Subject: Servo motor for our feed modules

We build belt-driven feed modules for a large maker of packaging lines, and we need a low-inertia brushless servo motor for them, with an incremental encoder and no brake. We will take 6,000 a year. Our customer reopens our prices every year, so the motor may cost us 240 euros at most.

It must give 8.36 N m continuously at stall, 20.3 N m for a second, and 1.9 kW at 2,800 rpm. Rotor inertia may be 0.00055 kg m2 at most, because the modules start and stop all day. The belt pulls with 900 N at the middle of the shaft end, and the bearings should last 20,000 hours at full speed. The motor is bolted to a metal plate in dusty, dry air of up to 40 C (IP50).

It has to fit our machines as they are. The flange is IEC FF130: pilot 110 j6, 2.7 mm high, and four M8 socket-head bolts on a 130 mm circle, put in from the motor's side. The shaft end is 24 j6, reaches 50 mm in front of the mounting face, and has an 8 x 7 mm key and an M8 thread in its tip. Behind the mounting face there is room for 225 mm of length, 110 mm above the shaft axis and 140 mm of width, with the connectors at any angle. The limit on mass is 8.5 kg.

Our drive is of the 230 V class and gives 15 A crest continuously and 50 A for a second. It expects 2,000 lines, an index and three commutation signals from a 5 V encoder, and a normally closed contact that opens on overheating. The index should come when the key points at the connectors. Our cables have M23 plugs, 9-pin for power and 17-pin for signals, and must be able to leave toward the front or the rear.

---

**What the belt and the drive ask**

Full speed is 293 rad/s, so 1.9 kW means 6.5 N m there. Stall is the hottest duty for the copper. The belt's 900 N acts 25 mm in front of the mounting face and sizes the bearings. The drive's current and voltage bracket the number of turns.

**Decisions**

1. **A long, slim rotor.** Torque grows with diameter squared times length, inertia with diameter to the fourth times length. I take a 55 mm stator bore and a 76.2 mm stack. A 65 mm bore would need only 55 mm of stack, but inertia would rise to about 0.0006 kg m2, over the limit. As chosen, the core with its shaft gives 0.00023, the magnets 0.00014, the end plates 0.00002 and the rest 0.00007: 0.00046 in all.

2. **Twelve teeth, eight poles, three magnet rows.** Cogging repeats every 15 degrees (24 times a turn), so three rows set 5 degrees apart cancel its main part. Skewed magnets would do the same at a higher price. Here 24 equal straight magnets and one lamination suffice: the sheet has key notches at 0, 130 and 260 degrees, and each row uses another one. The magnets are glued between nibs and bound with 0.25 mm of glass tape, which leaves 0.5 mm of air.

3. **34 turns a tooth.** I design for 13.4 A crest at stall torque. The generated voltage at 2,800 rpm is then 8.36 x 293 / (1.5 x 13.4) = 122 V crest a phase, or 149 V rms between lines. With the winding's own drop I estimate 170 V. Thirty turns would draw 15.2 A, more than the drive gives. Peak torque needs 33 A if the iron stays linear; I allow 42 A for saturation.

4. **A stator of separate teeth.** A whole ring would have to be wound by needle through slot mouths 2.7 mm wide. Single teeth are wound from outside, which is quicker and serves the price. Round dovetails then join them endwise into a ring. The aluminium housing is shrunk over it, 0.09 mm tight, on adhesive. Aluminium outgrows steel by 0.0011 mm per kelvin here, so the grip is gone after about 80 K. Adhesive and a 4 mm pin then hold the ring; alone, the pin would see 20.3 / 0.05 = 406 N.

5. **An extruded housing between two castings.** The M8 bolts and their key need a free path along each corner, so the section is constant and extrusion suits it. A cast housing with 1 degree of draft would carry 2.2 mm of extra wall at one end, to be bored away. Flange, end shield and cover are die cast in A380; 6,000 a year carries their dies.

6. **A 6305 in front, a 6204 behind.** Bearing centres are 118 mm apart and the load hangs 44 mm out, so the front bearing carries 900 x 162 / 118 = 1,236 N. A 6305 (23.4 kN) lasts about 40,000 hours; a 6205 would last about 10,000. The rear one carries 336 N. I expect rings near 100 C, hence FKM seals and polyurea grease. Steel sleeves in the aluminium seats would cost a part and an operation each. Instead a screwed keeper clamps the front outer ring, and an O-ring grips the rear one, which floats on a wave spring.

7. **The encoder is pinned to the key.** One 2 mm pin clocks the hub to the shaft and the disc to the hub. The read head lies a quarter turn from the connectors and the disc's index is set to match. The board turns 3 degrees each way in its slots to trim commutation.

8. **Connectors side by side.** Elbows that swivel let the cables leave to front or rear. One behind the other, their 28 mm bases would push the length from 201 to 229 mm, over the limit.

9. **Insulation that outlasts the switches' 155 C.** A phase has 136 turns of 0.2 m, 0.43 ohm cold, so stall loses 3 x 9.5² x 0.43 x 1.47 = 171 W hot, and I estimate the winding near 140 C. PET slot liners and an FR4 winding board would be cheaper, but both are usually good for about 130 C. They would run some 10 K too hot, and switches that open at 155 C wouldn't protect them. So the liners are aramid paper and the winding board is a polyimide laminate, both in grades rated for 180 C. The winding's heat is still the design's weakest point.

**Leads and earth**

Three coded single-pole plugs join the power leads to a socket on the winding board, which reaches through a window in the end shield. Signals run from a 14-way plug on the encoder board. Three thermal switches, one a phase, are wired in series. Earth goes to a stud on the end shield and another in the cover. The leads form loops behind the encoder, so the cover can be laid aside with its connectors.

**Making**

- Laminations: M400-50A, 0.5 mm, stamped and bonded by their own varnish in the die.
- Housing: 6063-T6, sawn, bored and tapped.
- Castings: 0.5 mm of stock on machined faces; thin webs with ribs.
- Shaft: tempered 42CrMo4, turned, milled and ground.
- Keeper and balancing plates: stamped.
- Insulators, encoder carrier and cap: moulded PPS-GF40.
- Slot liners: aramid paper, 0.3 mm, cut and creased. Winding board: four-layer polyimide laminate. Encoder board: four-layer FR4.
- Cover gasket: silicone sheet, die cut. Encoder hub: 6061-T6, turned.
- Bought: magnets, bearings, disc, read head, plugs, connectors and O-rings.

**Assembly and service**

1. Stack, insulate and wind the teeth; slide them into a ring.
2. Heat the housing to 160 C and run the ring in, a notch on the pin.
3. Fit thermal switches and winding board, surge test, pot.
4. Screw on the end shield with its spring and O-rings.
5. Build and balance the rotor; fit keeper, bearings and snap ring, then flange and keeper screws.
6. Guide the rotor in on a jig and tighten eight flange screws.
7. Fit hub, disc, carrier and board; screw the connectors to the cover, lay it beside the motor and plug in the leads.
8. Fit the encoder cap, drive the shaft, trim the board, tighten.
9. Close the cover and fit the key.

For service, the encoder is reached by removing four cover screws and the two of its cap. The potted stator is replaced as a whole with its housing.

**Check against the brief**

- Stall torque, 8.36 N m continuous: missed by estimate with the shaft held still, otherwise to be tested. The estimated 140 C is 15 K below the switches' 155 C and 40 K below the 180 C of liners and board. A shaft held still can leave one phase at the full 13.4 A, with twice the mean loss. Over a housing near 100 C it would reach some 100 + 2 x 40 = 180 C, and the switches would open. A longer stack with fewer, thicker turns must cure this, and a heat run in that position, in 40 C air, must show, before release, that the winding stays below the switches' 155 C.
- Peak, 20.3 N m: to be tested. Core bond 0.27 MPa and magnet glue 0.08 MPa are low.
- 1.9 kW at 2,800 rpm: to be tested; about 170 of 230 V.
- Drive current: 13.4 of 15 A by calculation, 42 of 50 A by my allowance for saturation, which is still to be worked out; to be tested.
- Inertia: met, 0.00046 of 0.00055 kg m2.
- Bearing life: met for fatigue, about 40,000 hours against 20,000; grease life near 100 C to be worked out with the bearings' maker, and tested.
- Shaft under the belt: met; 900 N x 44 mm gives 30 MPa in 23.9 mm, about 120 at a sharp notch, and the steel endures over 300.
- Room: met; 201 of 225 mm long, 98 of 110 mm above the axis, 124 of 140 mm wide with elbows sideways.
- Mass: met, 7.3 of 8.5 kg.
- Flange (pilot 110 x 2.7 mm, four 10 mm holes on 130 mm) and shaft end (24 x 50 mm, key 8 x 7 mm, M8): sizes met; both j6 fits must still go on the drawings.
- Plugs (M23, 9 and 17 pins) and cable directions (elbows turn 282 degrees): met.
- Encoder signals and overheat contact: provided. Index: met within the 3 degrees of trim.
- IP50: to be tested. There is no shaft seal, so the front bearing's own seal keeps the dust out.
- 240 euros: not costed; parts, dies and labour must be priced before release. Single-tooth winding, one rotor sheet and unsleeved seats serve it; the aramid and polyimide insulation adds to it.

design.py (build123d, millimetres) builds the pieces and their assembly, and ends with product, the parts list, where each made piece names the folder of its shop programs. Its other words: bodies: what moves as one, the first standing still; joins: how the copies of a body hold; joints: a tree, each at 0 in the pose drawn; after: joints that move first; holds_by: the pair that keeps a setting, or hand, or load; cables: drawn only; order: each copy with the way it comes from, and how far; show: about six seconds of the product at work; stands: false if it is held, hung or bolted down; mounted: what a wall, door or bench holds; in_place: wound, tied or threaded where it sits; carries: the load of its use; yearly: how many are made in a year; spec: the ratings, loads, sizes and flows of such a product; drives: what moves each axis; tools: tool points with their payload. Part 1 of 2:

FILE: design.py
"""Brushless low-inertia servo motor: 130 mm frame, 76.2 mm stack, 230 V, 1.9 kW, incremental encoder, no brake.

Pieces on the motor's axis are built along their own z, which points to the shaft end; y is up.
Stations (..._AT) are measured along that axis from the mounting face.
"""

import math
from functools import cache

from build123d import *


# ---- Mounting face and shaft end: IEC 60072 flange FF130, key to DIN 6885
FRAME = 113.7
HALF = FRAME / 2
BOLT_CIRCLE, BOLT_HOLE = 130, 10
PILOT_D, PILOT_H = 110, 2.7
SHAFT_END_D, SHAFT_END_L = 24, 50
KEY_W, KEY_H, KEY_L, KEY_AT = 8, 7, 32, 15
SHAFT_TURN = -10
KEYWAY_W, KEYWAY_DEPTH = 7.97, 4  # P9
END_THREAD, END_THREAD_L = 8, 19

# ---- Lengths of the body
FLANGE_T, HOUSING_L, SHIELD_T, BODY_L = 12.2, 127.8, 4.6, 179
GASKET_T, GASKET_GAP, STOP_D, STOP_HOLE = 1, 0.8, 5.6, 5.8  # a stop round each screw keeps the squeeze at 20%
SHIELD_AT = -FLANGE_T - HOUSING_L
COVER_AT = SHIELD_AT - SHIELD_T - GASKET_GAP
COVER_L = BODY_L + COVER_AT

# ---- Common to castings, seats and screws
STOCK = 0.5  # cast on where a face is machined
LEAD_IN = 0.6
BLEND, SMALL_BLEND = 0.8, 0.5  # at the roots of cast ribs and bosses
SEAT_D, SPIGOT_D, SPIGOT_L = 102, 101.97, 5  # the housing's bore, and the spigots in it
O_RING_D, O_RING_CORD, GROOVE_D, GROOVE_W, GROOVE_FROM = 99, 1.5, 99.7, 2.15, 1.3
DOWEL_D, DOWEL_L, DOWEL_DEPTH, DOWEL_FIT, DOWEL_PLAY, DOWEL_XY = 4, 8, 4.5, 0.02, 0.1, (18.7, -51.8)  # clocks flange and end shield
PITCH = {3: 0.5, 4: 0.7, 8: 1.25}
CLEARANCE = {3: 3.4, 4: 4.5}
SCREW_HEAD = {3: (5.5, 2.5), 4: (7, 3)}  # ISO 4762: head and key
DRILL_POINT = 140

# ---- Front flange
FLANGE_CORNER, FLANGE_DRAFT = 4, 1.5
TRIM_LAND = (54, 1.5, 0.4)  # along the top's rear edge, where the casting's overflow is trimmed: length, width, height
RING_BORE, RECESS_DEPTH, WEB_T = 95.5, 10, 3
BOSS_D, BOSS_H, SEAL_BORE, SEAL_DEPTH, BEARING_WINDOW = 71, 1, 60, 8, 52
RIB_W, RIB_TOP, PAD_W, PAD_R, PAD_TOP = 12, -3.5, 19, 37.6, -0.8
POCKET_DEPTH, POCKET_R, POCKET_SIDES = 8, 4.2, (86, 139)
NOTCH_R, NOTCH_W = 51.3, 11
FLANGE_SCREW_XY, FLANGE_SCREW_L = (30.8, 51.5), 14
FLANGE_HUB_D, KEEPER_CIRCLE, KEEPER_BOSS_D = 69, 72, 8.5
RIB_CORE_FROM, RIB_CORE_TO = 36.4, 45.7
NECK_CORE_R, NECK_CORE = 55.2, (14, 4.6)
RIM_CORE_R, RIM_CORE_W, RIM_CORE_SPAN, RIM_CORE_DEPTH = 53.6, 2.6, 27, 7
KEEPER_D, KEEPER_BORE, KEEPER_T, KEEPER_SCREW_L = 84, 53, 2.5, 10
KEEPER_GRIP = 0.15  # the bearing stands so far out of its seat, so that the keeper clamps it

# ---- Housing; its underside repeats its top
CHANNEL, CHANNEL_R, DECK_HALF, DECK_EDGE = 36, 9, 35.5, 2.5
LUG_FROM, LUG_TO, LUG_EDGE, SIDE_FLAT, SIDE_GROOVE = 25, 36.6, 0.8, 12.5, (52, 23.5)
EXTRUDED_BORE, SEAT_RELIEF, HOUSING_THREAD_L = 100.6, (1.3, 0.3), 11.5

RIM_PROUD = 0.6
SHIELD_HUB_D, SHIELD_FLOOR_T, SHIELD_HOLE = 55, 3, 20
CREEP_GROOVE_D = 49.4  # its O-ring, squeezed by 20%, centres the floating bearing and keeps it from turning in its seat
SHIELD_SCREW_TOP, SHIELD_SCREW_BOTTOM, SHIELD_SCREW_L = FLANGE_SCREW_XY[::-1], (27.5, -47.8), 14  # the upper heads stand beside the cover
SCREW_SEAL = (4.5, 7, 1)  # bonded seal M4: bore, outside, thickness
SHIELD_BOSS_D, SHIELD_BOSS_H, SHIELD_BOSS_BACK = 9, 1.9, 3
ENCODER_SCREW_R, ENCODER_SCREW_L = 33.5, 25
EARTH_XY, EARTH_SCREW_L = (-28, -28), 8
LIP_L, LIP_W, LIP_H, LIP_PLAY = 9, 2.2, 2.4, 0.5
SWITCH_GROMMET, GROMMET_LIP, GROMMET_BARB = (10, 7, WEB_T), 1.2, 0.8  # hole, bore, wall

# ---- Rear cover
COVER_WALL, DECK_T, COVER_DRAFT, ROOM_DRAFT = 3, 3.5, 0.7, 1.1  # the drafts in mm over its length
COVER_CHAMFER, COVER_SHELF = 39.5, (50.5, 23.5)
PANEL_TOP, PANEL_BOTTOM, PANEL_SINK, COVER_CHIN = 14, -17, 0.3, 4
COVER_SCREWS = [(side * 50.3, y) for side in (1, -1) for y in (17.3, -25.3)]
COVER_SCREW_L, COVER_SEAT, COVER_WELL_D, COLUMN_X = 12, 7, 6.2, 44.3
DECK_RIB_W, DECK_RIB_H = 6.4, 9.3  # ribs under the deck keep the connectors' threads blind
COVER_EARTH_XY, COVER_EARTH_D, COVER_EARTH_H = (-32, 24), 9, 10.5  # the boss for the cover's own earth lug
LEAD_HOLE = 12
LEAD_GROMMET = (LEAD_HOLE, 9, 4)

# ---- Connectors: M23 x 1 angled swivel receptacles on 28 mm flanges
CONNECTOR_AT, CONNECTOR_X = -159.6, 20.5
BASE_W, BASE_T, BASE_H, BASE_HOLES, CONNECTOR_SCREW_L = 28, 3, 9.5, 22.6, 8
BARREL_D, BARREL_H, BARREL_L, KEEL, KEEL_W = 26, 27.2, 25, 13.5, 10
ELBOW_NECK_D, ELBOW_COLLAR_H, CREASE, CAP_SEAM = 24, 2, ((-8, 25), (KEEL, 13)), -4  # the crease runs from the throat to the keel's foot
NOSE_D, NOSE_L, NOSE_BORE, MOUTH_DEPTH = 23, 15, 19.5, 11
SWIVEL_D, WIRE_WAY, BASE_SEAL_D, BASE_GROOVE = 21, 17, 21, 1.15
SWIVEL = 12
POWER_SWIVEL, FEEDBACK_SWIVEL = [-63, 219], [-243, 39]  # the units turn 180 degrees each way; inward, each meets its neighbour's upright

# ---- Stator: twelve segments
TEETH, STACK_AT, STACK_L = 12, -43, 76.2
SHEET_STEEL, SHEET_T = "electrical steel M400-50A", 0.5  # for stator and rotor; a bonding varnish insulates both faces
SHEETS = round(STACK_L / SHEET_T)
SHEET_PITCH = STACK_L / SHEETS  # with the bonding varnish
STACK_END = STACK_AT - STACK_L
STATOR_D = SEAT_D + 0.09  # the housing is shrunk over it
STATOR_BORE, YOKE_X, TOOTH_W, SHOE_X, SHOE_W = 55, 43, 8, 28.6, 11.6
TONGUE_AT, TONGUE_R, TONGUE_OUT, TONGUE_PLAY = 47.8, 1.2, 0.9, 0.03  # a round dovetail: its centre stands out of the joint face
PEG_X, PEG_D, PUNCH_R = 45.9, 2.5, 0.25
STATOR_PIN_AT, STATOR_NOTCH_X, STATOR_NOTCH_W = STACK_AT - 5, 48.7, 4.06  # a dowel through the housing's underside clocks the stator
LINER_T, LINER_LAP, FLAP_GAP, FLAP_TO = 0.3, 2, 0.05, 27.2
SADDLE_H, END_TURN_H, COIL_GAP = 3, 8.5, 0.5
INSULATOR_WALL, INSULATOR_H, INSULATOR_R, FRONT_POTTING_H, REAR_POTTING_H = 1, 12, 48.4, 9.5, 15.2
BOARD_PEG_X, BOARD_PEG_D, BOARD_PEG_H, WIRE_POST = 47.3, 1.6, 2.9, (2.2, 3.6)
TURNS, WIRE_D, WIRE_R, WIRE_ANGLE, WIRE_STUB, WIRE_SLOT, WIRE_FROM = 34, 1.18, 44, 7.5, 0.8, 1.15, 6
SWITCH_SIZE, SWITCH_R, SWITCH_ANGLE, SWITCH_LEAD_R, SWITCH_LEAD_D = (9, 5, 3), 35, -30, 33.5, 2

# ---- Rotor: eight poles in three rows
POLES, ROWS, ROW_SKEW, ROW_SHEETS = 8, 3, 5, 51
ROW_TURN = 3 * 360 / POLES - ROW_SKEW  # between the three key notches of a sheet; each row takes another one, which gives the skew
CORE_D, CORE_BORE, CORE_HOLE, CORE_HOLE_CIRCLE = 46.5, 25.1, 6, 36
CORE_KEY, CORE_KEY_L, CORE_KEY_FLOOR, CORE_KEYWAY_W, CORE_NOTCH_W, CORE_NOTCH_TO = 4, 45, 10, 3.97, 4.04, 14.15  # DIN 6885 A, keyway P9
NIB_W, NIB_H = 1.1, 0.8  # between the magnets, with 0.06 of play on each side
MAGNET_T, MAGNET_EDGE, MAGNET_SPAN, MAGNET_L = 3.5, 1.4, 42, SHEET_T * ROW_SHEETS
CORE_L = MAGNET_L * ROWS
CORE_END = STACK_AT - CORE_L
ROTOR_D = CORE_D + 2 * MAGNET_T
BAND_T, PLATE_T, PLATE_BORE = 0.25, 2, 25
CORE_SEAT_D, COLLAR_D, NECK_D, STUB_D, STUB_L = 25.04, 32, 18, 9.98, 7

# ---- Bearings: bore, outside, width, inner ring's outside, ball
# 900 N on the shaft end put 1,230 N on the front one: a 6305 (23.4 kN) lasts 41,000 hours at 2,800 rpm, a 6205 only 10,500
FRONT_BEARING, FRONT_BEARING_AT = (25, 62, 17, 36.6, 11.5), -27.5  # 6305, at its rear face
REAR_BEARING, REAR_BEARING_AT = (20, 47, 14, 28.6, 7.9), -144  # 6204, at its rear face
BEARING_HEAT_GRADE = "FKM seals, polyurea grease for 150 C"  # both run as hot as the housing
JOURNAL_FIT = 0.01  # the journals are k5
SNAP_T, SNAP_GROOVE_D, SNAP_GROOVE_W = 1.2, 23.9, 1.3  # DIN 471, 25 x 1.2
RELIEF_W, RELIEF_DEPTH = 2, 0.3
SHOULDER_AT = PILOT_H
SPRING_ROOM, SPRING_T, SPRING_W, SPRING_PRESS, SPRING_WAVES = 2, 0.46, 3.8, 0.15, 4  # 130 N at 2 mm, and 70 N more a mm

# ---- Boards and encoder
BOARD_T = 1.6
WINDING_BOARD_D, WINDING_BOARD_BORE, WIRE_HOLE, PEG_NOTCH, LEAD_NOTCH = 98, 62, 1.55, 1.7, 3
WINDING_BOARD_AT = STACK_END - INSULATOR_H
PHASE_SOCKET, PHASE_R, PHASE_PITCH, PHASE_PIN, PHASE_PIN_HOLE = (9, 30, 13), 36, 10.16, 2.6, 2.9
PHASE_PLUG, PHASE_NOSE, PHASE_CODE = (6.5, 10), (5.5, 8), 1.4  # width and length of a plug's grip and nose; the step of its coding rib
HUB_AT, HUB_L, HUB_D, HUB_BORE, HUB_FLANGE_D, HUB_FLANGE_T, HUB_SCREW_L = -150, 10, 13.98, 10, 24, 4, 10
HUB_PIN_D, HUB_PIN_L, HUB_PIN_R, HUB_PIN_OUT, PIN_SLOT_W = 2, 8, 8.2, 3, 2.04  # one pin clocks the hub to the shaft and the disc to the hub
DISC_D, DISC_BORE, DISC_T, TRACK_R, HEAD_SIZE = 42, 14, 0.6, 17.5, (7, 9, 2.5)
INDEX_TURN = 90  # clockwise from the disc's notch, seen on its tracks: the index is under the read head when the key points at the connectors
CARRIER_AT = SHIELD_AT - SHIELD_T - SHIELD_BOSS_H
CARRIER_H, CARRIER_BORE, CARRIER_D, EAR_D = 12, 55.8, 60, 9
CENTRING_RIB_R, CENTRING_RIB_AT = 1, 28.52  # three ribs touch the end shield's pilot; where they come out tight, the thin ring gives
POST, POST_H, POST_ANGLE, POST_PLAY = (2.8, 5), 3, 55, 0.05  # four posts centre the encoder board and its cap
ENCODER_BOARD_AT, ENCODER_BOARD_BORE = CARRIER_AT - CARRIER_H, 18
BOARD_EAR_W, TRIM_ANGLE = 12, 3  # slots let the board turn so far each way, to trim the commutation
CAP_WALL, CAP_ROOM, CAP_EAR_T = 1.5, 5.2, 3
SIGNAL_SOCKET_R, SIGNAL_SOCKET, FEEDBACK_ANGLE = 22.5, (4.2, 4.3), 20  # JST GH, side entry: depth and height
SIGNAL_PLUG_L, SIGNAL_PITCH, PLUG_GRIP, FEEDBACK_WAYS, THERMAL_WAYS = 3, 1.25, 0.04, 14, 2

LOW = (Align.CENTER, Align.CENTER, Align.MIN)
HIGH = (Align.CENTER, Align.CENTER, Align.MAX)
SUB = Mode.SUBTRACT


# ======================================================================== outlines and standard features

def polar(r, degrees):
    return r * math.cos(math.radians(degrees)), r * math.sin(math.radians(degrees))


def four(x, y):
    return [(x, y), (-x, y), (-x, -y), (x, -y)]


def both_sides(corners):
    """A right half, listed from the top down, with its mirror image."""
    return corners + [(-x, *rest) for x, *rest in reversed(corners)]


def all_round(corners):
    """An upper right quarter, listed from the top down, mirrored to a whole outline."""
    return both_sides(corners + [(x, -y, *rest) for x, y, *rest in reversed(corners)])


def outline(corners, plane=Plane.XY):
    """A sketch through corners (x, y), or (x, y, radius) where they are rounded."""
    with BuildSketch(plane) as sketch:
        Polygon(*[corner[:2] for corner in corners], align=None)
        for x, y, radius in [corner for corner in corners if len(corner) > 2]:
            fillet(sketch.vertices().sort_by_distance((x, y, 0))[0], radius)
    return sketch.sketch


def turned(corners):
    """The body that a half section (radius, z) sweeps about z."""
    with BuildPart() as body:
        revolve(outline(corners, Plane.XZ), Axis.Z)
    return body.part


def drill_tip(d):
    return d / 2 / math.tan(math.radians(DRILL_POINT / 2))


def tap_drill(d):
    return round(d - PITCH[d], 1)


def drilled_depth(d, thread_l):
    return thread_l + 3 * PITCH[d]


def blind_hole(d, depth):
    """A drilled hole, down from z = 0."""
    return turned([(0, 0), (d / 2, 0), (d / 2, -depth), (0, -depth - drill_tip(d))])


def tapped_hole(d, thread_l):
    """A blind thread, down from z = 0, with the tap drill's hole below it."""
    core, depth = tap_drill(d), drilled_depth(d, thread_l)
    return turned([(0, 0), (d / 2, 0), (d / 2, -thread_l), (core / 2, -thread_l), (core / 2, -depth), (0, -depth - drill_tip(core))])


def spigot_profile(face, way):
    """From a joint face over the spigot with its O-ring groove to the spigot's end; way is 1 or -1 along z."""
    steps = [(SPIGOT_D, 0), (SPIGOT_D, GROOVE_FROM), (GROOVE_D, GROOVE_FROM), (GROOVE_D, GROOVE_FROM + GROOVE_W),
             (SPIGOT_D, GROOVE_FROM + GROOVE_W), (SPIGOT_D, SPIGOT_L - LEAD_IN), (SPIGOT_D - 2 * LEAD_IN, SPIGOT_L)]
    return [(d / 2, face + way * z) for d, z in steps]


FLANGE_SCREWS = four(*FLANGE_SCREW_XY) + four(*FLANGE_SCREW_XY[::-1])
SHIELD_SCREWS = both_sides([SHIELD_SCREW_TOP, SHIELD_SCREW_BOTTOM])
BOLT_HOLES = [polar(BOLT_CIRCLE / 2, 45 + 90 * k) for k in range(4)]
KEEPER_SCREWS = [polar(KEEPER_CIRCLE / 2, 90 * k) for k in range(4)]
ENCODER_SCREWS = [(0, ENCODER_SCREW_R), (0, -ENCODER_SCREW_R)]
BASE_SCREWS = four(BASE_HOLES / 2, BASE_HOLES / 2)
GROMMET_XY = polar(SWITCH_LEAD_R + 2.2, SWITCH_ANGLE)
SWEEP = FRAME * 0.75  # a radius beyond every corner


# ======================================================================== front flange

FRONT_SEAT_AT = FRONT_BEARING_AT + FRONT_BEARING[2]
FLANGE_HUB_AT = FRONT_BEARING_AT + KEEPER_GRIP
KEEPER_THREAD_L = KEEPER_SCREW_L - KEEPER_T + 1.5


def screw_pocket(swap):
    """The floor of the pocket beside an ear, open to the flange's edge; swap gives its twin on the ear's other side."""
    first, second = POCKET_SIDES
    apex = Vector(FLANGE_SCREW_XY) - Vector(polar(POCKET_R / math.sin(math.radians(second - first) / 2), (first + second) / 2))
    ends = [apex + Vector(polar(32, side)) for side in POCKET_SIDES]
    corners = [(apex.X, apex.Y, POCKET_R), *[(end.X, end.Y) for end in ends]]
    return outline([(y, x, *r) for x, y, *r in corners] if swap else corners, Plane.XY.offset(-POCKET_DEPTH))


@cache
def flange_casting():
    back, top, boss = -FLANGE_T - STOCK, PILOT_H + STOCK, BOSS_H
    web, spigot, hub = -RECESS_DEPTH - WEB_T, -FLANGE_T - SPIGOT_L - STOCK, FLANGE_HUB_AT - STOCK
    ring, pilot, seal = RING_BORE / 2, PILOT_D / 2 + STOCK, SEAL_BORE / 2 - STOCK
    seat, window = FRONT_BEARING[1] / 2 - STOCK, BEARING_WINDOW / 2 - STOCK
    with BuildPart() as casting:
        with BuildSketch(Plane.XY.offset(back)):
            RectangleRounded(FRAME, FRAME, FLANGE_CORNER)
        extrude(amount=STOCK - back, taper=FLANGE_DRAFT)
        with BuildSketch(Plane.XY.offset(back)):
            with Locations((0, HALF + TRIM_LAND[2] - 1)):
                Rectangle(TRIM_LAND[0], 2)
        extrude(amount=STOCK + TRIM_LAND[1], taper=2 * FLANGE_DRAFT)
        Cylinder(SEAT_D / 2 - 1, 4 * FLANGE_T, mode=SUB)
        # Pilot ring, recess, seal boss, bearing hub and spigot
        add(turned([(pilot + 0.3, back), (pilot + 0.3, 0), (pilot, top), (ring, top), (ring - 0.8, -RECESS_DEPTH, 2),
                    (BOSS_D / 2 + 0.8, -RECESS_DEPTH, 2), (BOSS_D / 2, boss), (seal + 0.2, boss), (seal - 0.3, STOCK - SEAL_DEPTH, 0.8),
                    (window + 0.2, STOCK - SEAL_DEPTH), (window - 0.2, FRONT_SEAT_AT - STOCK), (seat - 0.5, FRONT_SEAT_AT - STOCK, 0.8),
                    (seat + 0.2, hub), (FLANGE_HUB_D / 2, hub), (FLANGE_HUB_D / 2 + 0.6, web, 1), (ring - 0.8, web, 1),
                    (ring - 0.4, spigot), (SPIGOT_D / 2 + 0.3, spigot), (SPIGOT_D / 2 + 0.7, back)]))
        # Four ribs on the diagonals, each with a pad on the boss
        with BuildSketch(Plane.XY.offset(-RECESS_DEPTH - 1)):
            Circle(PAD_R + 0.7)
            Circle(BOSS_D / 2 - 3, mode=SUB)
            with PolarLocations(BOSS_D / 2, 4, 45):
                Rectangle(PAD_W, PAD_W + 1, mode=Mode.INTERSECT)
        extrude(amount=RECESS_DEPTH + 1 + PAD_TOP, taper=3.5)
        with BuildSketch(Plane.XY.offset(-RECESS_DEPTH - 1)):
            with PolarLocations((BOSS_D + RING_BORE) / 4, 4, 45):
                Rectangle((RING_BORE - BOSS_D) / 2 + 4, RIB_W + 1)
        extrude(amount=RECESS_DEPTH + 1 + RIB_TOP, taper=4)
        fillet(casting.edges(Select.NEW), BLEND)
        # Bosses for the keeper's screws
        with BuildSketch(Plane.XY.offset(web + 1)):
            with Locations(*KEEPER_SCREWS):
                Circle(KEEPER_BOSS_D / 2 + 0.5)
        extrude(amount=hub - web - 1, taper=3)
        fillet(casting.edges(Select.NEW), BLEND)
        # Eight screw pockets, each with a notch in the pilot ring
        with BuildSketch(Plane.XY.offset(-POCKET_DEPTH)):
            with PolarLocations(0, 4):
                for swap in (False, True):
                    add(screw_pocket(swap))
        extrude(amount=POCKET_DEPTH + top + 1, taper=-3.5, mode=SUB)
        with BuildSketch(Plane.XY.offset(STOCK + 0.2)):
            for x, y in FLANGE_SCREWS:
                with PolarLocations(NOTCH_R + 4, 1, math.degrees(math.atan2(y, x))):
                    RectangleRounded(8, NOTCH_W, 2.5)
        extrude(amount=top, taper=-10, mode=SUB)
        # Cored from the back, to keep the walls even under the ribs, at the ears' necks and beside the pockets
        with BuildSketch(Plane.XY.offset(web - 0.1)):
            with PolarLocations((RIB_CORE_FROM + RIB_CORE_TO) / 2, 4, 45):
                RectangleRounded(RIB_CORE_TO - RIB_CORE_FROM, RIB_W - 4, 1.5)
        extrude(amount=RIB_TOP - WEB_T - web, taper=5, mode=SUB)
        with BuildSketch(Plane.XY.offset(back)):
            with PolarLocations(NECK_CORE_R, 4, 45):
                SlotOverall(*NECK_CORE, rotation=90)
            with Locations(*four(*DOWEL_XY), *four(*DOWEL_XY[::-1])):
                Circle(DOWEL_D / 2 - 0.05)
        extrude(amount=-WEB_T - back - 1, taper=3.3, mode=SUB)
        with BuildSketch(Plane.XY.offset(back)):
            for k in range(4):
                SlotArc(Edge.make_circle(RIM_CORE_R, start_angle=90 * k - RIM_CORE_SPAN / 2, end_angle=90 * k + RIM_CORE_SPAN / 2), RIM_CORE_W)
        extrude(amount=RIM_CORE_DEPTH, taper=3.5, mode=SUB)
        with Locations(*[(x, y, hub) for x, y in KEEPER_SCREWS]):
            Cone(tap_drill(4) / 2 - 0.05, 1.1, KEEPER_THREAD_L + 2, align=LOW, mode=SUB)
        # Cored bolt holes
        with Locations(*[(x, y, back) for x, y in BOLT_HOLES]):
            Cone(BOLT_HOLE / 2 - 0.9, BOLT_HOLE / 2 - 0.25, STOCK - back, align=LOW, mode=SUB)
    return casting.part


def make_front_flange():
    pilot, seal, seat, window = PILOT_D / 2, SEAL_BORE / 2, FRONT_BEARING[1] / 2, BEARING_WINDOW / 2
    inside, end = RING_BORE / 2 - 3, -FLANGE_T - SPIGOT_L
    with BuildPart() as flange:
        add(flange_casting())
        # Turned: mounting face, pilot, seal bore, bearing seat, spigot and joint face
        add(turned([(SWEEP, 0), (pilot, 0), (pilot, PILOT_H - LEAD_IN), (pilot - LEAD_IN, PILOT_H), (seal + LEAD_IN + PILOT_H - BOSS_H, PILOT_H),
                    (seal, BOSS_H - LEAD_IN), (seal, -SEAL_DEPTH), (window, -SEAL_DEPTH), (window, FRONT_SEAT_AT),
                    (seat, FRONT_SEAT_AT), (seat, FLANGE_HUB_AT + LEAD_IN), (seat + LEAD_IN, FLANGE_HUB_AT), (inside, FLANGE_HUB_AT),
                    (inside, end), *spigot_profile(-FLANGE_T, -1)[::-1], (SWEEP, -FLANGE_T)]), mode=Mode.INTERSECT)
        with Locations(*BOLT_HOLES):
            Hole(BOLT_HOLE / 2)
        with Locations(*[(x, y, -POCKET_DEPTH) for x, y in FLANGE_SCREWS]):
            Cylinder(CLEARANCE[4] / 2, FLANGE_T - POCKET_DEPTH, align=HIGH, mode=SUB)
        with Locations(*[Pos(x, y, FLANGE_HUB_AT) * Rot(180, 0, 0) for x, y in KEEPER_SCREWS]):
            add(tapped_hole(4, KEEPER_THREAD_L), mode=SUB)
        with Locations(Pos(*DOWEL_XY, -FLANGE_T) * Rot(180, 0, 0)):
            add(blind_hole(DOWEL_D + DOWEL_PLAY, DOWEL_DEPTH), mode=SUB)
    return flange.part


def make_bearing_keeper():
    with BuildPart() as keeper:
        with BuildSketch():
            Circle(KEEPER_D / 2)
            Circle(KEEPER_BORE / 2, mode=SUB)
            with Locations(*KEEPER_SCREWS):
                Circle(CLEARANCE[4] / 2, mode=SUB)
        extrude(amount=KEEPER_T)
    return keeper.part


# ======================================================================== housing

HOUSING_OUTLINE = all_round([(DECK_HALF, HALF, DECK_EDGE), (CHANNEL, CHANNEL, CHANNEL_R), (HALF, LUG_TO, LUG_EDGE),
                             (HALF, LUG_FROM, LUG_EDGE), (*SIDE_GROOVE, 1.2), (HALF, SIDE_FLAT, 2)])
SEAT_DEPTH = -STACK_END - FLANGE_T
REAR_SEAT_DEPTH = SPIGOT_L + 1


def make_housing():
    """Its front face is z = 0."""
    seat, (relief_w, relief_depth) = SEAT_D / 2, SEAT_RELIEF
    with BuildPart() as housing:
        extrude(outline(HOUSING_OUTLINE), amount=HOUSING_L, dir=(0, 0, -1))
        # The stator's seat with its shoulder, and the seat of the end shield
        add(turned([(0, 0), (seat + LEAD_IN, 0), (seat, -LEAD_IN), (seat, relief_w - SEAT_DEPTH), (seat + relief_depth, relief_w - SEAT_DEPTH),
                    (seat + relief_depth, -SEAT_DEPTH), (EXTRUDED_BORE / 2, -SEAT_DEPTH), (EXTRUDED_BORE / 2, REAR_SEAT_DEPTH - HOUSING_L),
                    (seat, REAR_SEAT_DEPTH - HOUSING_L), (seat, LEAD_IN - HOUSING_L), (seat + LEAD_IN, -HOUSING_L), (0, -HOUSING_L)]), mode=SUB)
        with Locations(*FLANGE_SCREWS, *[Pos(x, y, -HOUSING_L) * Rot(180, 0, 0) for x, y in SHIELD_SCREWS]):
            add(tapped_hole(4, HOUSING_THREAD_L), mode=SUB)
        # The front dowel is tight in the housing; the rear one is tight in the end shield, whose hole it closes
        with Locations(DOWEL_XY):
            add(blind_hole(DOWEL_D - 0.2, DOWEL_DEPTH + 0.6), mode=SUB)
            Cylinder((DOWEL_D - DOWEL_FIT) / 2, DOWEL_DEPTH, align=HIGH, mode=SUB)
        with Locations(Pos(*DOWEL_XY, -HOUSING_L) * Rot(180, 0, 0)):
            add(blind_hole(DOWEL_D + DOWEL_PLAY, DOWEL_DEPTH), mode=SUB)
        with Locations(Plane((0, -HALF, STATOR_PIN_AT + FLANGE_T), z_dir=(0, -1, 0))):
            Hole((DOWEL_D - DOWEL_FIT) / 2, DOWEL_L)
    return housing.part


# ======================================================================== rear end shield

RIM_OUTLINE = all_round([(DECK_HALF + RIM_PROUD, HALF, DECK_EDGE), (CHANNEL + RIM_PROUD, CHANNEL + RIM_PROUD, CHANNEL_R), (HALF, LUG_TO + RIM_PROUD, 1.2)])
SHIELD_HUB_TOP = REAR_BEARING_AT + REAR_BEARING[2] - SHIELD_AT + LEAD_IN
SHIELD_FLOOR = REAR_BEARING_AT - SPRING_ROOM - SHIELD_AT
SHIELD_HUB_END = SHIELD_FLOOR - SHIELD_FLOOR_T
SHIELD_BOSS_TOP = -SHIELD_T - SHIELD_BOSS_H
SHIELD_WEB = WEB_T - SHIELD_T
BOSS_FACE_R = 46
CREEP_RING_AT = REAR_BEARING_AT + REAR_BEARING[2] / 2


@cache
def shield_casting():
    """Its joint face with the housing is z = 0."""
    hub, seat, hole, inside = SHIELD_HUB_D / 2, REAR_BEARING[1] / 2 - STOCK, SHIELD_HOLE / 2, RING_BORE / 2 - 0.5
    top, end, floor, spigot = SHIELD_HUB_TOP + STOCK, SHIELD_HUB_END, SHIELD_FLOOR + STOCK, SPIGOT_L + STOCK
    with BuildPart() as casting:
        extrude(outline(RIM_OUTLINE, Plane.XY.offset(STOCK)), amount=-SHIELD_T - STOCK, taper=2.2)
        Cylinder(SEAT_D / 2 - 1, 4 * SHIELD_T, mode=SUB)
        # Spigot, web and bearing hub
        add(turned([(SPIGOT_D / 2 + 0.7, -SHIELD_T), (SPIGOT_D / 2 + 0.7, STOCK), (SPIGOT_D / 2 + 0.3, spigot), (inside + 0.3, spigot),
                    (inside - 0.3, SHIELD_WEB, 1.5), (hub + 0.6, SHIELD_WEB, 1.5), (hub - 0.1, top), (seat + 0.2, top), (seat - 0.5, floor, 0.8),
                    (hole + 0.4, floor), (hole, end), (hub + 0.3, end), (hub + 0.7, -SHIELD_T, 0.8)]))
        with BuildSketch(Plane.XY.offset(SHIELD_WEB - 0.5)):
            with PolarLocations((hub + inside) / 2, 4, 45):
                Rectangle(inside - hub + 4, 3.6)
        extrude(amount=SHIELD_BOSS_BACK - 0.5 - SHIELD_WEB, taper=4.5)
        fillet(casting.edges(Select.NEW), BLEND)
        # Bosses for the encoder and the earth lug, on both sides of the web
        for start, height in ((SHIELD_WEB - 0.5, SHIELD_BOSS_BACK + 0.5 - SHIELD_WEB), (0.5 - SHIELD_T, -SHIELD_BOSS_H - STOCK - 0.5)):
            with BuildSketch(Plane.XY.offset(start)):
                with Locations(*ENCODER_SCREWS, EARTH_XY):
                    Circle(SHIELD_BOSS_D / 2)
            extrude(amount=height, taper=5)
            fillet(casting.edges(Select.NEW), SMALL_BLEND)
        # Four lips locate the cover
        with BuildSketch(Plane.XY.offset(-SHIELD_T)):
            for angle, wall in ((0, COVER_WALL + 0.4), (90, DECK_T), (180, COVER_WALL + 0.4), (270, COVER_WALL)):
                with PolarLocations(HALF - wall - LIP_PLAY - LIP_W / 2, 1, angle):
                    RectangleRounded(LIP_W, LIP_L, 0.9)
        extrude(amount=-LIP_H, taper=8)
        fillet(casting.edges(Select.LAST).group_by(Axis.Z)[-1], SMALL_BLEND)
        # Stops, on which the cover is screwed down
        with BuildSketch(Plane.XY.offset(-SHIELD_T)):
            with Locations(*COVER_SCREWS):
                Circle(STOP_D / 2)
        extrude(amount=-GASKET_GAP, taper=8)
        # Windows for the phase socket and the thermal switch's lead
        with BuildSketch(Plane.XY.offset(-SHIELD_T)):
            with Locations((-PHASE_R, 0)):
                RectangleRounded(PHASE_SOCKET[0] + 2, PHASE_SOCKET[1] + 2, 1.5)
            with Locations(GROMMET_XY):
                Circle(SWITCH_GROMMET[0] / 2)
        extrude(amount=WEB_T, taper=-6, mode=SUB)
    return casting.part


def make_end_shield():
    seat, pilot, inside = REAR_BEARING[1] / 2 + JOURNAL_FIT, SHIELD_HUB_D / 2, RING_BORE / 2 - 3
    below = SHIELD_HUB_END - 1
    with BuildPart() as shield:
        add(shield_casting())
        # Turned: joint face, spigot, the floating bearing's seat, the encoder's pilot and the bosses' tops
        add(turned([(SWEEP, 0), *spigot_profile(0, 1), (inside, SPIGOT_L), (inside, SHIELD_HUB_TOP), (seat + LEAD_IN, SHIELD_HUB_TOP),
                    (seat, SHIELD_HUB_TOP - LEAD_IN), (seat, SHIELD_FLOOR), (1, SHIELD_FLOOR), (1, below), (pilot - LEAD_IN - 1, below),
                    (pilot, SHIELD_HUB_END + LEAD_IN), (pilot, SHIELD_BOSS_TOP), (BOSS_FACE_R, SHIELD_BOSS_TOP), (BOSS_FACE_R, below),
                    (SWEEP, below)]), mode=Mode.INTERSECT)
        with Locations((0, 0, CREEP_RING_AT - SHIELD_AT)):
            Cylinder(CREEP_GROOVE_D / 2, GROOVE_W, mode=SUB)
        for places, d in ((SHIELD_SCREWS, CLEARANCE[4]), (COVER_SCREWS + ENCODER_SCREWS, 3), ([EARTH_XY], 4), ([DOWEL_XY], DOWEL_D - DOWEL_FIT)):
            with Locations(*places):
                Hole(d / 2)
    return shield.part


# ======================================================================== rear cover

def cover_outside(rear):
    """The outline at the cover's front (rear = 0) or back (rear = 1); the deck carries its machining stock."""
    d, sink, (shelf_x, shelf_y) = COVER_DRAFT * rear, 0.4 + PANEL_SINK * rear, COVER_SHELF
    side, chin = HALF - d, COVER_CHIN * rear - LUG_TO
    return both_sides([(DECK_HALF - d, HALF + STOCK / 2 + COVER_DRAFT - d, 1.2), (DECK_HALF + 0.3 - d, COVER_CHAMFER - d / 2, 1),
                       (shelf_x - d / 2, shelf_y - d, 1), (side, shelf_y - d, 2.5), (side, PANEL_TOP + 2.5, 2), (side - sink, PANEL_TOP, 2),
                       (side - sink, PANEL_BOTTOM, 2), (side, PANEL_BOTTOM - 3, 2), (side, chin, 3), (DECK_HALF - d, chin, CHANNEL_R),
                       (DECK_HALF - d, d - HALF, DECK_EDGE)])


def cover_room(rear):
    """The room inside, which leaves a column at each cover screw and a rib under each row of connector screws."""
    d = ROOM_DRAFT * rear
    wall, column = DECK_HALF - COVER_WALL - d, COLUMN_X - d
    panel, chin = HALF - COVER_WALL - 0.4 - (COVER_DRAFT + PANEL_SINK) * rear, COVER_CHIN * rear + COVER_WALL - LUG_TO
    deck, rib, half = HALF - DECK_T - d, HALF - DECK_RIB_H - d, DECK_RIB_W / 2 + d
    inner, outer = CONNECTOR_X - BASE_HOLES / 2, CONNECTOR_X + BASE_HOLES / 2
    ribs = [(inner - half, deck), (inner - half, rib), (inner + half, rib), (inner + half, deck), (outer - half, deck), (outer - half, rib), (wall, rib)]
    return both_sides([*[(x, y, 1.5) for x, y in ribs], (wall, COVER_CHAMFER - 1 - d / 2, 2), (column, COVER_SHELF[1] + 2 - d / 2, 2),
                       (column, PANEL_TOP - 2 - d, 3), (panel, PANEL_TOP - 3.5 - d, 1.5), (panel, PANEL_BOTTOM - 1.5 + d, 1.5),
                       (column, PANEL_BOTTOM - 3 + d, 3), (column, chin, 1.5), (wall, chin, CHANNEL_R), (wall, COVER_WALL + d - HALF, 2)])


COVER_EARTH_Z = COVER_WALL + COVER_EARTH_H - COVER_L
COVER_EARTH_THREAD_L = EARTH_SCREW_L


@cache
def cover_casting():
    """Its joint face is z = 0."""
    front = Plane.XY.offset(STOCK)
    with BuildPart() as casting:
        loft([outline(cover_outside(0), front), outline(cover_outside(1), Plane.XY.offset(-COVER_L))], ruled=True)
        loft([outline(cover_room(0), front), outline(cover_room(1), Plane.XY.offset(COVER_WALL - COVER_L))], ruled=True, mode=SUB)
        fillet(casting.edges(Select.LAST).group_by(Axis.Z)[0], BLEND)
        with Locations(*[(x, y, -COVER_L) for x, y in COVER_SCREWS]):
            Cone(COVER_WELL_D / 2 + 0.85, COVER_WELL_D / 2, COVER_L - COVER_SEAT, align=LOW, mode=SUB)
        # The earth boss on the back wall, with a cored lead for its thread
        with Locations((*COVER_EARTH_XY, COVER_EARTH_Z + STOCK)):
            Cone(COVER_EARTH_D / 2 + 0.7, COVER_EARTH_D / 2, COVER_EARTH_H + STOCK + 0.5, align=HIGH)
            fillet(casting.edges(Select.NEW), BLEND)
            Cone(1.1, tap_drill(4) / 2 - 0.05, COVER_EARTH_THREAD_L + 1, align=HIGH, mode=SUB)
    return casting.part


DECK_Z = CONNECTOR_AT - COVER_AT
DECK_THREAD_L = CONNECTOR_SCREW_L - BASE_T + 1


def make_rear_cover():
    with BuildPart() as cover:
        add(cover_casting())
        split(bisect_by=Plane.XY, keep=Keep.BOTTOM)
        deck = Plane((0, HALF, DECK_Z), x_dir=(1, 0, 0), z_dir=(0, 1, 0))
        split(bisect_by=deck, keep=Keep.BOTTOM)
        with Locations(*COVER_SCREWS):
            Hole(CLEARANCE[3] / 2, COVER_SEAT)
        with Locations((*COVER_EARTH_XY, COVER_EARTH_Z)):  # faced bare for the lug
            Cylinder(COVER_EARTH_D / 2 + 1, 2 * STOCK, align=LOW, mode=SUB)
            add(tapped_hole(4, COVER_EARTH_THREAD_L), mode=SUB)
        with Locations(deck), Locations((CONNECTOR_X, 0), (-CONNECTOR_X, 0)):
            Hole(LEAD_HOLE / 2, DECK_T + 3)
            with Locations(*BASE_SCREWS):
                add(tapped_hole(3, DECK_THREAD_L), mode=SUB)
    return cover.part


GASKET_OUTLINE = [(x, min(y, HALF), r) for x, y, r in cover_outside(0)]


def make_cover_gasket():
    with BuildPart() as gasket:
        with BuildSketch():
            add(outline(GASKET_OUTLINE))
            add(outline(cover_room(0)), mode=SUB)
            with Locations(*COVER_SCREWS):
                Circle(STOP_HOLE / 2, mode=SUB)
        extrude(amount=GASKET_T)
    return gasket.part


# ======================================================================== shaft and rotor

CORE_SEAT_AT = STACK_AT + PLATE_T
REAR_SHOULDER_AT = REAR_BEARING_AT + REAR_BEARING[2]
SHAFT_REAR_AT = HUB_AT - STUB_L
HUB_THREAD_L = HUB_SCREW_L - (HUB_L - STUB_L) + 1.5
# Diameter, front and rear station of each step
SHAFT_STEPS = [(SHAFT_END_D, SHAFT_END_L, SHOULDER_AT), (FRONT_BEARING[0] + JOURNAL_FIT, SHOULDER_AT, FRONT_BEARING_AT),
               (COLLAR_D, FRONT_BEARING_AT, CORE_SEAT_AT), (CORE_SEAT_D, CORE_SEAT_AT, REAR_SHOULDER_AT),
               (REAR_BEARING[0] + JOURNAL_FIT, REAR_SHOULDER_AT, REAR_BEARING_AT - 1), (NECK_D, REAR_BEARING_AT - 1, HUB_AT), (STUB_D, HUB_AT, SHAFT_REAR_AT)]
# Root diameter, rear station and width of the grinding reliefs and of the snap ring's groove
SHAFT_GROOVES = [(SHAFT_END_D - 2 * RELIEF_DEPTH, SHOULDER_AT, RELIEF_W), (SNAP_GROOVE_D, FRONT_SEAT_AT, SNAP_GROOVE_W),
                 (FRONT_BEARING[0] - 2 * RELIEF_DEPTH, FRONT_BEARING_AT, RELIEF_W), (PLATE_BORE - 2 * RELIEF_DEPTH, CORE_SEAT_AT - SNAP_GROOVE_W, SNAP_GROOVE_W),
                 (REAR_BEARING[0] - 2 * RELIEF_DEPTH, REAR_SHOULDER_AT - RELIEF_W, RELIEF_W)]
SHAFT_CHAMFERS = [1, 0.1, 0.4, 0.4, LEAD_IN, 0.4, LEAD_IN]  # the small one leaves a pulley its shoulder
CORE_MIDDLE = STACK_AT - CORE_L / 2
PIN_SLOT_FLOOR, PIN_SLOT_AT = HUB_PIN_R - HUB_PIN_D / 2 - 0.2, HUB_AT + HUB_PIN_OUT + 0.3
KEYWAY_FLOOR = SHAFT_END_D / 2 - KEYWAY_DEPTH
CENTRES = {END_THREAD: 10.5, 4: 5.3}  # DIN 332 centre holes of 60 degrees, by their thread


def make_shaft():
    """z = 0 lies in the mounting face. Both keyways and the slot for the encoder's pin are on +y, and are cut in one set-up."""
    section = []
    for (d, front, rear), edge in zip(SHAFT_STEPS, SHAFT_CHAMFERS):
        section += [(d / 2 - edge, front), (d / 2, front - edge)] if d == COLLAR_D or front > CORE_SEAT_AT else [(d / 2, front)]
        section += [(d / 2, rear + edge), (d / 2 - edge, rear)] if rear <= CORE_SEAT_AT else [(d / 2, rear)]
    with BuildPart() as shaft:
        add(turned([(0, SHAFT_END_L), *section, (0, SHAFT_REAR_AT)]))
        for root, z, width in SHAFT_GROOVES:
            with BuildSketch(Plane.XY.offset(z)):
                Circle(COLLAR_D)
                Circle(root / 2, mode=SUB)
            extrude(amount=width, mode=SUB)
        for floor, middle, length, width in ((KEYWAY_FLOOR, SHAFT_END_L, 2 * (SHAFT_END_L - KEY_AT), KEYWAY_W),
                                             (CORE_KEY_FLOOR, CORE_MIDDLE, CORE_KEY_L - CORE_KEY + 0.2, CORE_KEYWAY_W),
                                             (PIN_SLOT_FLOOR, HUB_AT, 2 * (PIN_SLOT_AT - HUB_AT), PIN_SLOT_W)):
            with BuildSketch(Plane.XZ.offset(-floor)):
                with Locations((0, middle)):
                    SlotCenterToCenter(length, width, rotation=90)
            extrude(amount=-KEY_H, mode=SUB)
        for end, d, length in ((Pos(0, 0, SHAFT_END_L), END_THREAD, END_THREAD_L), (Pos(0, 0, SHAFT_REAR_AT) * Rot(180, 0, 0), 4, HUB_THREAD_L)):
            with Locations(end):
                add(tapped_hole(d, length), mode=SUB)
                Cone(0, CENTRES[d] / 2, CENTRES[d] / 2 * math.sqrt(3), align=HIGH, mode=SUB)
    return shaft.part


CORE_HOLES = [polar(CORE_HOLE_CIRCLE / 2, 360 / POLES * k) for k in range(POLES)]


def make_rotor_lamination():
    with BuildPart() as sheet:
        with BuildSketch() as blank:
            Circle(CORE_D / 2)
            with PolarLocations(CORE_D / 2, POLES, 180 / POLES):
                Rectangle(2 * NIB_H, NIB_W)
            Circle(CORE_BORE / 2, mode=SUB)
            with PolarLocations(CORE_NOTCH_TO - 2, ROWS, 90 - ROW_TURN, ROWS * ROW_TURN):
                Rectangle(4, CORE_NOTCH_W, mode=SUB)
            fillet(blank.edges().filter_by(GeomType.LINE).vertices(), PUNCH_R)
            with Locations(*CORE_HOLES):  # one under each pole, where little flux runs, to lower the inertia
                Circle(CORE_HOLE / 2, mode=SUB)
        extrude(amount=SHEET_T)
    return sheet.part


def make_core_key():
    with BuildPart() as key:
        with BuildSketch(Plane.XZ):
            SlotOverall(CORE_KEY_L, CORE_KEY, rotation=90)
        extrude(amount=-CORE_KEY)
        chamfer(key.edges().group_by(Axis.Y)[-1], 0.2)
    return key.part


def make_magnet():
    """Crowned, so that the generated voltage is a sine."""
    core, edge = CORE_D / 2, MAGNET_SPAN / 2
    with BuildPart() as magnet:
        with BuildSketch() as section:
            with BuildLine():
                ThreePointArc(polar(core, -edge), (core, 0), polar(core, edge))
                Line(polar(core, edge), polar(core + MAGNET_EDGE, edge))
                ThreePointArc(polar(core + MAGNET_EDGE, edge), (core + MAGNET_T, 0), polar(core + MAGNET_EDGE, -edge))
                Line(polar(core + MAGNET_EDGE, -edge), polar(core, -edge))
            make_face()
            chamfer(section.vertices().group_by(Axis.X)[0], 0.2)
        extrude(amount=MAGNET_L)
    return magnet.part


def ring(bore, outside, length):
    with BuildPart() as body:
        Cylinder(outside / 2, length, align=LOW)
        Cylinder(bore / 2, length, align=LOW, mode=SUB)
    return body.part


def make_balancing_plate():
    return ring(PLATE_BORE, ROTOR_D, PLATE_T)


def make_magnet_band():
    return ring(ROTOR_D, ROTOR_D + 2 * BAND_T, CORE_L + 2 * PLATE_T)


# ======================================================================== stator; each tooth lies along +x

SECTOR = 180 / TEETH
COIL_FROM, COIL_TO = SHOE_X + LINER_T + 0.15, YOKE_X - LINER_T - 0.15
COIL_BORE = TOOTH_W + 2 * LINER_T + 0.1
WIRE_ENDS = [polar(WIRE_R, side * WIRE_ANGLE) for side in (1, -1)]


def slot_edge(x):
    """How far a winding may stand from its tooth's middle."""
    return x * math.tan(math.radians(SECTOR)) - COIL_GAP


def joint_point(side, out=TONGUE_OUT):
    """The centre of the tongue (side = 1), or of the groove that takes the neighbour's (-1)."""
    return Vector(polar(TONGUE_AT, side * SECTOR)) + Vector(polar(out, side * SECTOR + 90))


def make_stator_lamination():
    yoke = YOKE_X * math.tan(math.radians(SECTOR))
    half = [(STATOR_BORE / 2 - 2, SHOE_W / 2), (SHOE_X, SHOE_W / 2, 0.3), (SHOE_X, TOOTH_W / 2, 0.5), (YOKE_X, TOOTH_W / 2, 0.5), (YOKE_X, yoke), polar(SEAT_D, SECTOR)]
    with BuildPart() as sheet:
        with BuildSketch() as blank:
            add(outline(half + [(x, -y, *r) for x, y, *r in reversed(half)]))
            Circle(STATOR_D / 2, mode=Mode.INTERSECT)
            Circle(STATOR_BORE / 2, mode=SUB)
            # Dovetails: the segments slide together along the axis, and are then one ring
            for side, play, mode in ((1, 0, Mode.ADD), (-1, TONGUE_PLAY, SUB)):
                with Locations(joint_point(side)):
                    Circle(TONGUE_R + play, mode=mode)
                fillet(blank.vertices().sort_by_distance(joint_point(side, 0))[:2], PUNCH_R + play)
            with Locations((STATOR_NOTCH_X + 3, 0)):
                RectangleRounded(6, STATOR_NOTCH_W, PUNCH_R, mode=SUB)
            with Locations((PEG_X, 0)):
                Circle(PEG_D / 2, mode=SUB)
        extrude(amount=SHEET_T)
    return sheet.part

@cache
def make_tooth_insulator():
    """It lies on the end of a stack at z = 0: two rails under the coil, a support on each side of it, and a peg in the yoke.

    The outer support pinches the coil's two ends in slots, and carries a peg that leads the winding board onto them.
    """
    rail = TOOTH_W / 2
    with BuildPart() as insulator:
        with BuildSketch():
            with Locations((INSULATOR_R, 0)):
                Rectangle(2 * (INSULATOR_R - YOKE_X - 0.5), 2 * (slot_edge(YOKE_X) - TONGUE_R))  # clear of the neighbour's tongue
            Circle(INSULATOR_R, mode=Mode.INTERSECT)
        extrude(amount=INSULATOR_WALL + 0.2, taper=2)
        with BuildSketch():
            with Locations((YOKE_X + INSULATOR_WALL * 0.9, 0)):
                Rectangle(INSULATOR_WALL * 1.8, 2 * slot_edge(YOKE_X))
        extrude(amount=INSULATOR_H, taper=1)
        with BuildSketch():
            with Locations(*[(x + 0.8, y) for x, y in WIRE_ENDS]):
                RectangleRounded(*WIRE_POST, 0.5)
            with Locations((YOKE_X + INSULATOR_WALL, 0)):
                Rectangle(INSULATOR_R - YOKE_X - INSULATOR_WALL - 0.1, BOARD_PEG_D + 0.5, align=(Align.MIN, Align.CENTER))
        extrude(amount=INSULATOR_H, taper=0.6)
        with Locations((BOARD_PEG_X, 0, INSULATOR_H)):
            Cone(BOARD_PEG_D / 2, BOARD_PEG_D / 2 - 0.3, BOARD_PEG_H, align=LOW)
        with BuildSketch(Plane.XY.offset(WIRE_FROM - WIRE_D)):
            with Locations(*[(x - 1, y) for x, y in WIRE_ENDS]):
                SlotCenterToCenter(2, WIRE_SLOT)
        extrude(amount=INSULATOR_H, mode=SUB)
        with BuildSketch():
            with Locations((SHOE_X - INSULATOR_WALL / 2, 0)):
                Rectangle(INSULATOR_WALL, 2 * slot_edge(SHOE_X) - 1)
        extrude(amount=END_TURN_H, taper=0.8)
        for side in (1, -1):
            section = [(side * rail, 0), (side * (rail - 0.05), SADDLE_H, 1.1), (side * (rail - 1.5), SADDLE_H), (side * (rail - 1.6), 0)]
            extrude(outline(section, Plane.YZ.offset(SHOE_X - 0.5)), amount=YOKE_X - SHOE_X + 1, dir=(1, 0, 0))
        with Locations((PEG_X, 0)):
            Cone(PEG_D / 2 - 0.2, PEG_D / 2 - 0.05, 2.4, align=HIGH)
    return insulator.part


def flap_edge(x, inward=0):
    """The face of a liner's flap that lies toward the slot's middle, or one so far inside it."""
    return x * math.tan(math.radians(SECTOR)) - (FLAP_GAP + inward) / math.cos(math.radians(SECTOR))


LINER_L = STACK_L + 2 * LINER_LAP


def make_slot_liner():
    """A sleeve round one side of a coil, on the tooth's +y flank and centred on the stack; its ends lap over the insulators.

    It lines shoe, tooth and yoke. Its flap is folded down after winding, so that two layers part the phases.
    """
    flank, short, t = TOOTH_W / 2, slot_edge(SHOE_X), LINER_T
    tip = FLAP_TO + t * math.sin(math.radians(SECTOR))
    section = [(SHOE_X, short), (SHOE_X, flank, 2 * t), (YOKE_X, flank, 2 * t), (YOKE_X, flap_edge(YOKE_X), 2 * t), (FLAP_TO, flap_edge(FLAP_TO)),
               (tip, flap_edge(tip, t)), (YOKE_X - t, flap_edge(YOKE_X - t, t), t), (YOKE_X - t, flank + t, t), (SHOE_X + t, flank + t, t), (SHOE_X + t, short)]
    with BuildPart() as liner:
        extrude(outline(section), amount=LINER_L / 2, both=True)
    return liner.part


def winding_room(start, end):
    """What a coil fills between two distances from the axis, centred on the stack."""
    with BuildPart() as room:
        for x in (start, end):
            with BuildSketch(Plane.YZ.offset(x)):
                RectangleRounded(2 * slot_edge(x), STACK_L + 2 * END_TURN_H, END_TURN_H - SADDLE_H)
        loft(ruled=True)
    return room.part


def wire_ends():
    """The two ends of a coil, which lie in the rear insulator's slots and reach back through the winding board."""
    with BuildPart() as ends:
        with Locations(*[(x, y, -STACK_L / 2 - WIRE_FROM) for x, y in WIRE_ENDS]):
            Cylinder(WIRE_D / 2, INSULATOR_H + BOARD_T + WIRE_STUB - WIRE_FROM, align=HIGH)
            with Locations((0, 0, -WIRE_D / 2)):
                Box(2 * WIRE_D, WIRE_D * 0.8, WIRE_D * 0.8, align=(Align.MAX, Align.CENTER, Align.CENTER))
    return ends.part


def make_coil():
    """Its turns are drawn as the room that they fill, which would hold 38"""
    with BuildPart() as coil:
        add(winding_room(COIL_FROM, COIL_TO))
        with BuildSketch(Plane.YZ):
            RectangleRounded(COIL_BORE, STACK_L + 2 * SADDLE_H, 1)
        extrude(amount=YOKE_X, mode=SUB)
        add(wire_ends())
    return coil.part


def potting(outside, height):
    """The resin round one end of the winding, from the stack's end at z = 0.

    The stator is potted under vacuum round a mandrel. What fills the slots between the turns is weighed but not drawn
    """
    with BuildPart() as resin:
        with BuildSketch():
            Circle(outside / 2)
            RegularPolygon(COIL_FROM, TEETH, major_radius=False, rotation=SECTOR, mode=SUB)
        extrude(amount=height)
        with BuildSketch():
            RegularPolygon(YOKE_X + 0.3, TEETH, major_radius=False, rotation=SECTOR)
        extrude(amount=LINER_LAP, mode=SUB)
        with PolarLocations(0, TEETH):
            add(make_tooth_insulator(), mode=SUB)
            with Locations((0, 0, -STACK_L / 2)):
                add(winding_room(SHOE_X, YOKE_X + 0.5), mode=SUB)
    return resin.part


def make_front_potting():
    return potting(SEAT_D, FRONT_POTTING_H)


def make_rear_potting():
    """It also encloses the thermal switches, the winding board and its solder joints."""
    depth, width, height = PHASE_SOCKET
    with BuildPart() as resin:
        add(potting(EXTRUDED_BORE, REAR_POTTING_H))
        with Locations((0, 0, INSULATOR_H)):
            add(ring(WINDING_BOARD_BORE, WINDING_BOARD_D, BOARD_T), mode=SUB)
            with Locations((PHASE_R, 0, BOARD_T)):
                Box(depth, width, height, align=LOW, mode=SUB)
        for places, d, start, end in ((COIL_PADS, WIRE_HOLE, WIRE_FROM - WIRE_D, INSULATOR_H + BOARD_T + WIRE_STUB),
                                      (PHASE_PINS, PHASE_PIN, INSULATOR_H - WIRE_STUB, INSULATOR_H),
                                      ([SWITCH_LEAD_XY], SWITCH_LEAD_D + 0.2, END_TURN_H + 1, REAR_POTTING_H)):
            with Locations(*[(x, y, start) for x, y in places]):
                Cylinder(d / 2, end - start, align=LOW, mode=SUB)
        with Locations(Pos(0, 0, END_TURN_H) * Rot(0, 0, 180 - SWITCH_ANGLE)):
            add(make_thermal_switch(), mode=SUB)
    return resin.part


def make_thermal_switch():
    """A set of three about the motor's axis, joined by their sleeved leads; they lie on neighbouring coils, one of each phase."""
    with BuildPart() as switches:
        with BuildSketch():
            with PolarLocations(SWITCH_R, 3, -2 * SECTOR, 6 * SECTOR):
                RectangleRounded(*SWITCH_SIZE[:2], 1)
        extrude(amount=SWITCH_SIZE[2])
        with BuildSketch(Plane.XY.offset(0.5)):
            SlotArc(Edge.make_circle(SWITCH_R, start_angle=-2 * SECTOR, end_angle=2 * SECTOR), SWITCH_LEAD_D)
        extrude(amount=SWITCH_LEAD_D)
    return switches.part


# ======================================================================== boards and encoder; their z points to the rear

COIL_PADS = [polar(WIRE_R, 2 * SECTOR * k + side * WIRE_ANGLE) for k in range(TEETH) for side in (-1, 1)]
PHASE_PINS = [(PHASE_R, PHASE_PITCH * k) for k in (-1, 0, 1)]
SWITCH_LEAD_XY = polar(SWITCH_LEAD_R, 180 - SWITCH_ANGLE)


def winding_board_outline():
    """A ring with a notch for each insulator's peg, and one in which the thermal switches' lead is laid."""
    with BuildSketch() as sketch:
        Circle(WINDING_BOARD_D / 2)
        Circle(WINDING_BOARD_BORE / 2, mode=SUB)
        with PolarLocations(BOARD_PEG_X + 2, TEETH):
            SlotCenterToCenter(4, PEG_NOTCH, mode=SUB)
        with PolarLocations(SWITCH_LEAD_R - 2, 1, 180 - SWITCH_ANGLE):
            SlotCenterToCenter(4, LEAD_NOTCH, mode=SUB)
    return sketch.sketch


def make_winding_board():
    with BuildPart() as board:
        with BuildSketch():
            add(winding_board_outline())
            for places, d in ((COIL_PADS, WIRE_HOLE), (PHASE_PINS, PHASE_PIN_HOLE)):
                with Locations(*places):
                    Circle(d / 2, mode=SUB)
        extrude(amount=BOARD_T)
    return board.part


def encoder_outline(ear_w=EAR_D):
    """A disc with two ears, which the carrier and its board share."""
    with BuildSketch() as sketch:
        Circle(CARRIER_D / 2)
        SlotOverall(2 * ENCODER_SCREW_R + EAR_D, ear_w, rotation=90)
        fillet(sketch.vertices().filter_by(lambda v: abs(math.hypot(v.X, v.Y) - CARRIER_D / 2) < 0.01 and abs(v.X) < ear_w), 2)
    return sketch.sketch


def make_encoder_carrier():
    seat = CARRIER_D / 2 + POST_PLAY
    with BuildPart() as carrier:
        with BuildSketch():
            for angle in (POST_ANGLE, -POST_ANGLE):
                with PolarLocations(CARRIER_D / 2 + 0.3, 2, angle):
                    RectangleRounded(*POST, 0.6)
        extrude(amount=CARRIER_H + POST_H, taper=0.6)
        top = CARRIER_H + POST_H
        add(turned([(0, CARRIER_H), (seat, CARRIER_H), (seat, top - LEAD_IN), (seat + 0.4, top), (0, top)]), mode=SUB)
        extrude(encoder_outline(), amount=CARRIER_H, taper=0.6)
        Cone(CARRIER_BORE / 2, CARRIER_BORE / 2 - 0.15, CARRIER_H, align=LOW, mode=SUB)
        with PolarLocations(CENTRING_RIB_AT, 3):
            Cone(CENTRING_RIB_R, CENTRING_RIB_R + 0.12, CARRIER_H, align=LOW)
        Cone(CARRIER_BORE / 2 + 0.3, CARRIER_BORE / 2 - 0.7, 1, align=LOW, mode=SUB)
        with Locations(*ENCODER_SCREWS):
            Cone(CLEARANCE[3] / 2 + 0.3, CLEARANCE[3] / 2, CARRIER_H, align=LOW, mode=SUB)
    return carrier.part


def encoder_board_outline():
    with BuildSketch() as sketch:
        add(encoder_outline(BOARD_EAR_W))
        Circle(ENCODER_BOARD_BORE / 2, mode=SUB)
        with Locations(*ENCODER_SCREWS):
            SlotCenterToCenter(round(2 * ENCODER_SCREW_R * math.radians(TRIM_ANGLE), 1), CLEARANCE[3], mode=SUB)
    return sketch.sketch


def make_encoder_board():
    with BuildPart() as board:
        extrude(encoder_board_outline(), amount=BOARD_T)
    return board.part


CAP_H, CAP_DRAFT = CAP_ROOM + CAP_WALL, 1


def cap_room():
    """The room over the board, with a window for each plug."""
    inside = CARRIER_D / 2 - CAP_WALL
    with BuildPart() as room:
        add(turned([(0, 0), (inside, 0), (inside - 0.1, CAP_ROOM, SMALL_BLEND), (0, CAP_ROOM)]))
        for angle, ways in ((FEEDBACK_ANGLE, FEEDBACK_WAYS), (SWITCH_ANGLE, THERMAL_WAYS)):
            with BuildSketch():
                with PolarLocations(inside - 1, 1, 180 - angle):
                    Rectangle(10, signal_width(ways) + 3)
            extrude(amount=SIGNAL_SOCKET[1] + 0.3, taper=3)
    return room.part


def make_encoder_cap():
    """It shuts the turning hub and the 5 V board off from the leads, and clamps the board."""
    with BuildPart() as cap:
        Cone(CARRIER_D / 2, CARRIER_D / 2 - CAP_H * math.tan(math.radians(CAP_DRAFT)), CAP_H, align=LOW)
        fillet(cap.edges().group_by(Axis.Z)[-1], CAP_WALL + SMALL_BLEND)
        with BuildSketch():
            SlotCenterToCenter(2 * ENCODER_SCREW_R, EAR_D, rotation=90)
        extrude(amount=CAP_EAR_T, taper=CAP_DRAFT)
        add(cap_room(), mode=SUB)
        with Locations(*ENCODER_SCREWS):
            Cone(CLEARANCE[3] / 2, CLEARANCE[3] / 2 + 0.05, CAP_EAR_T, align=LOW, mode=SUB)
    return cap.part


HUB_DEPTH = STUB_L + 0.5
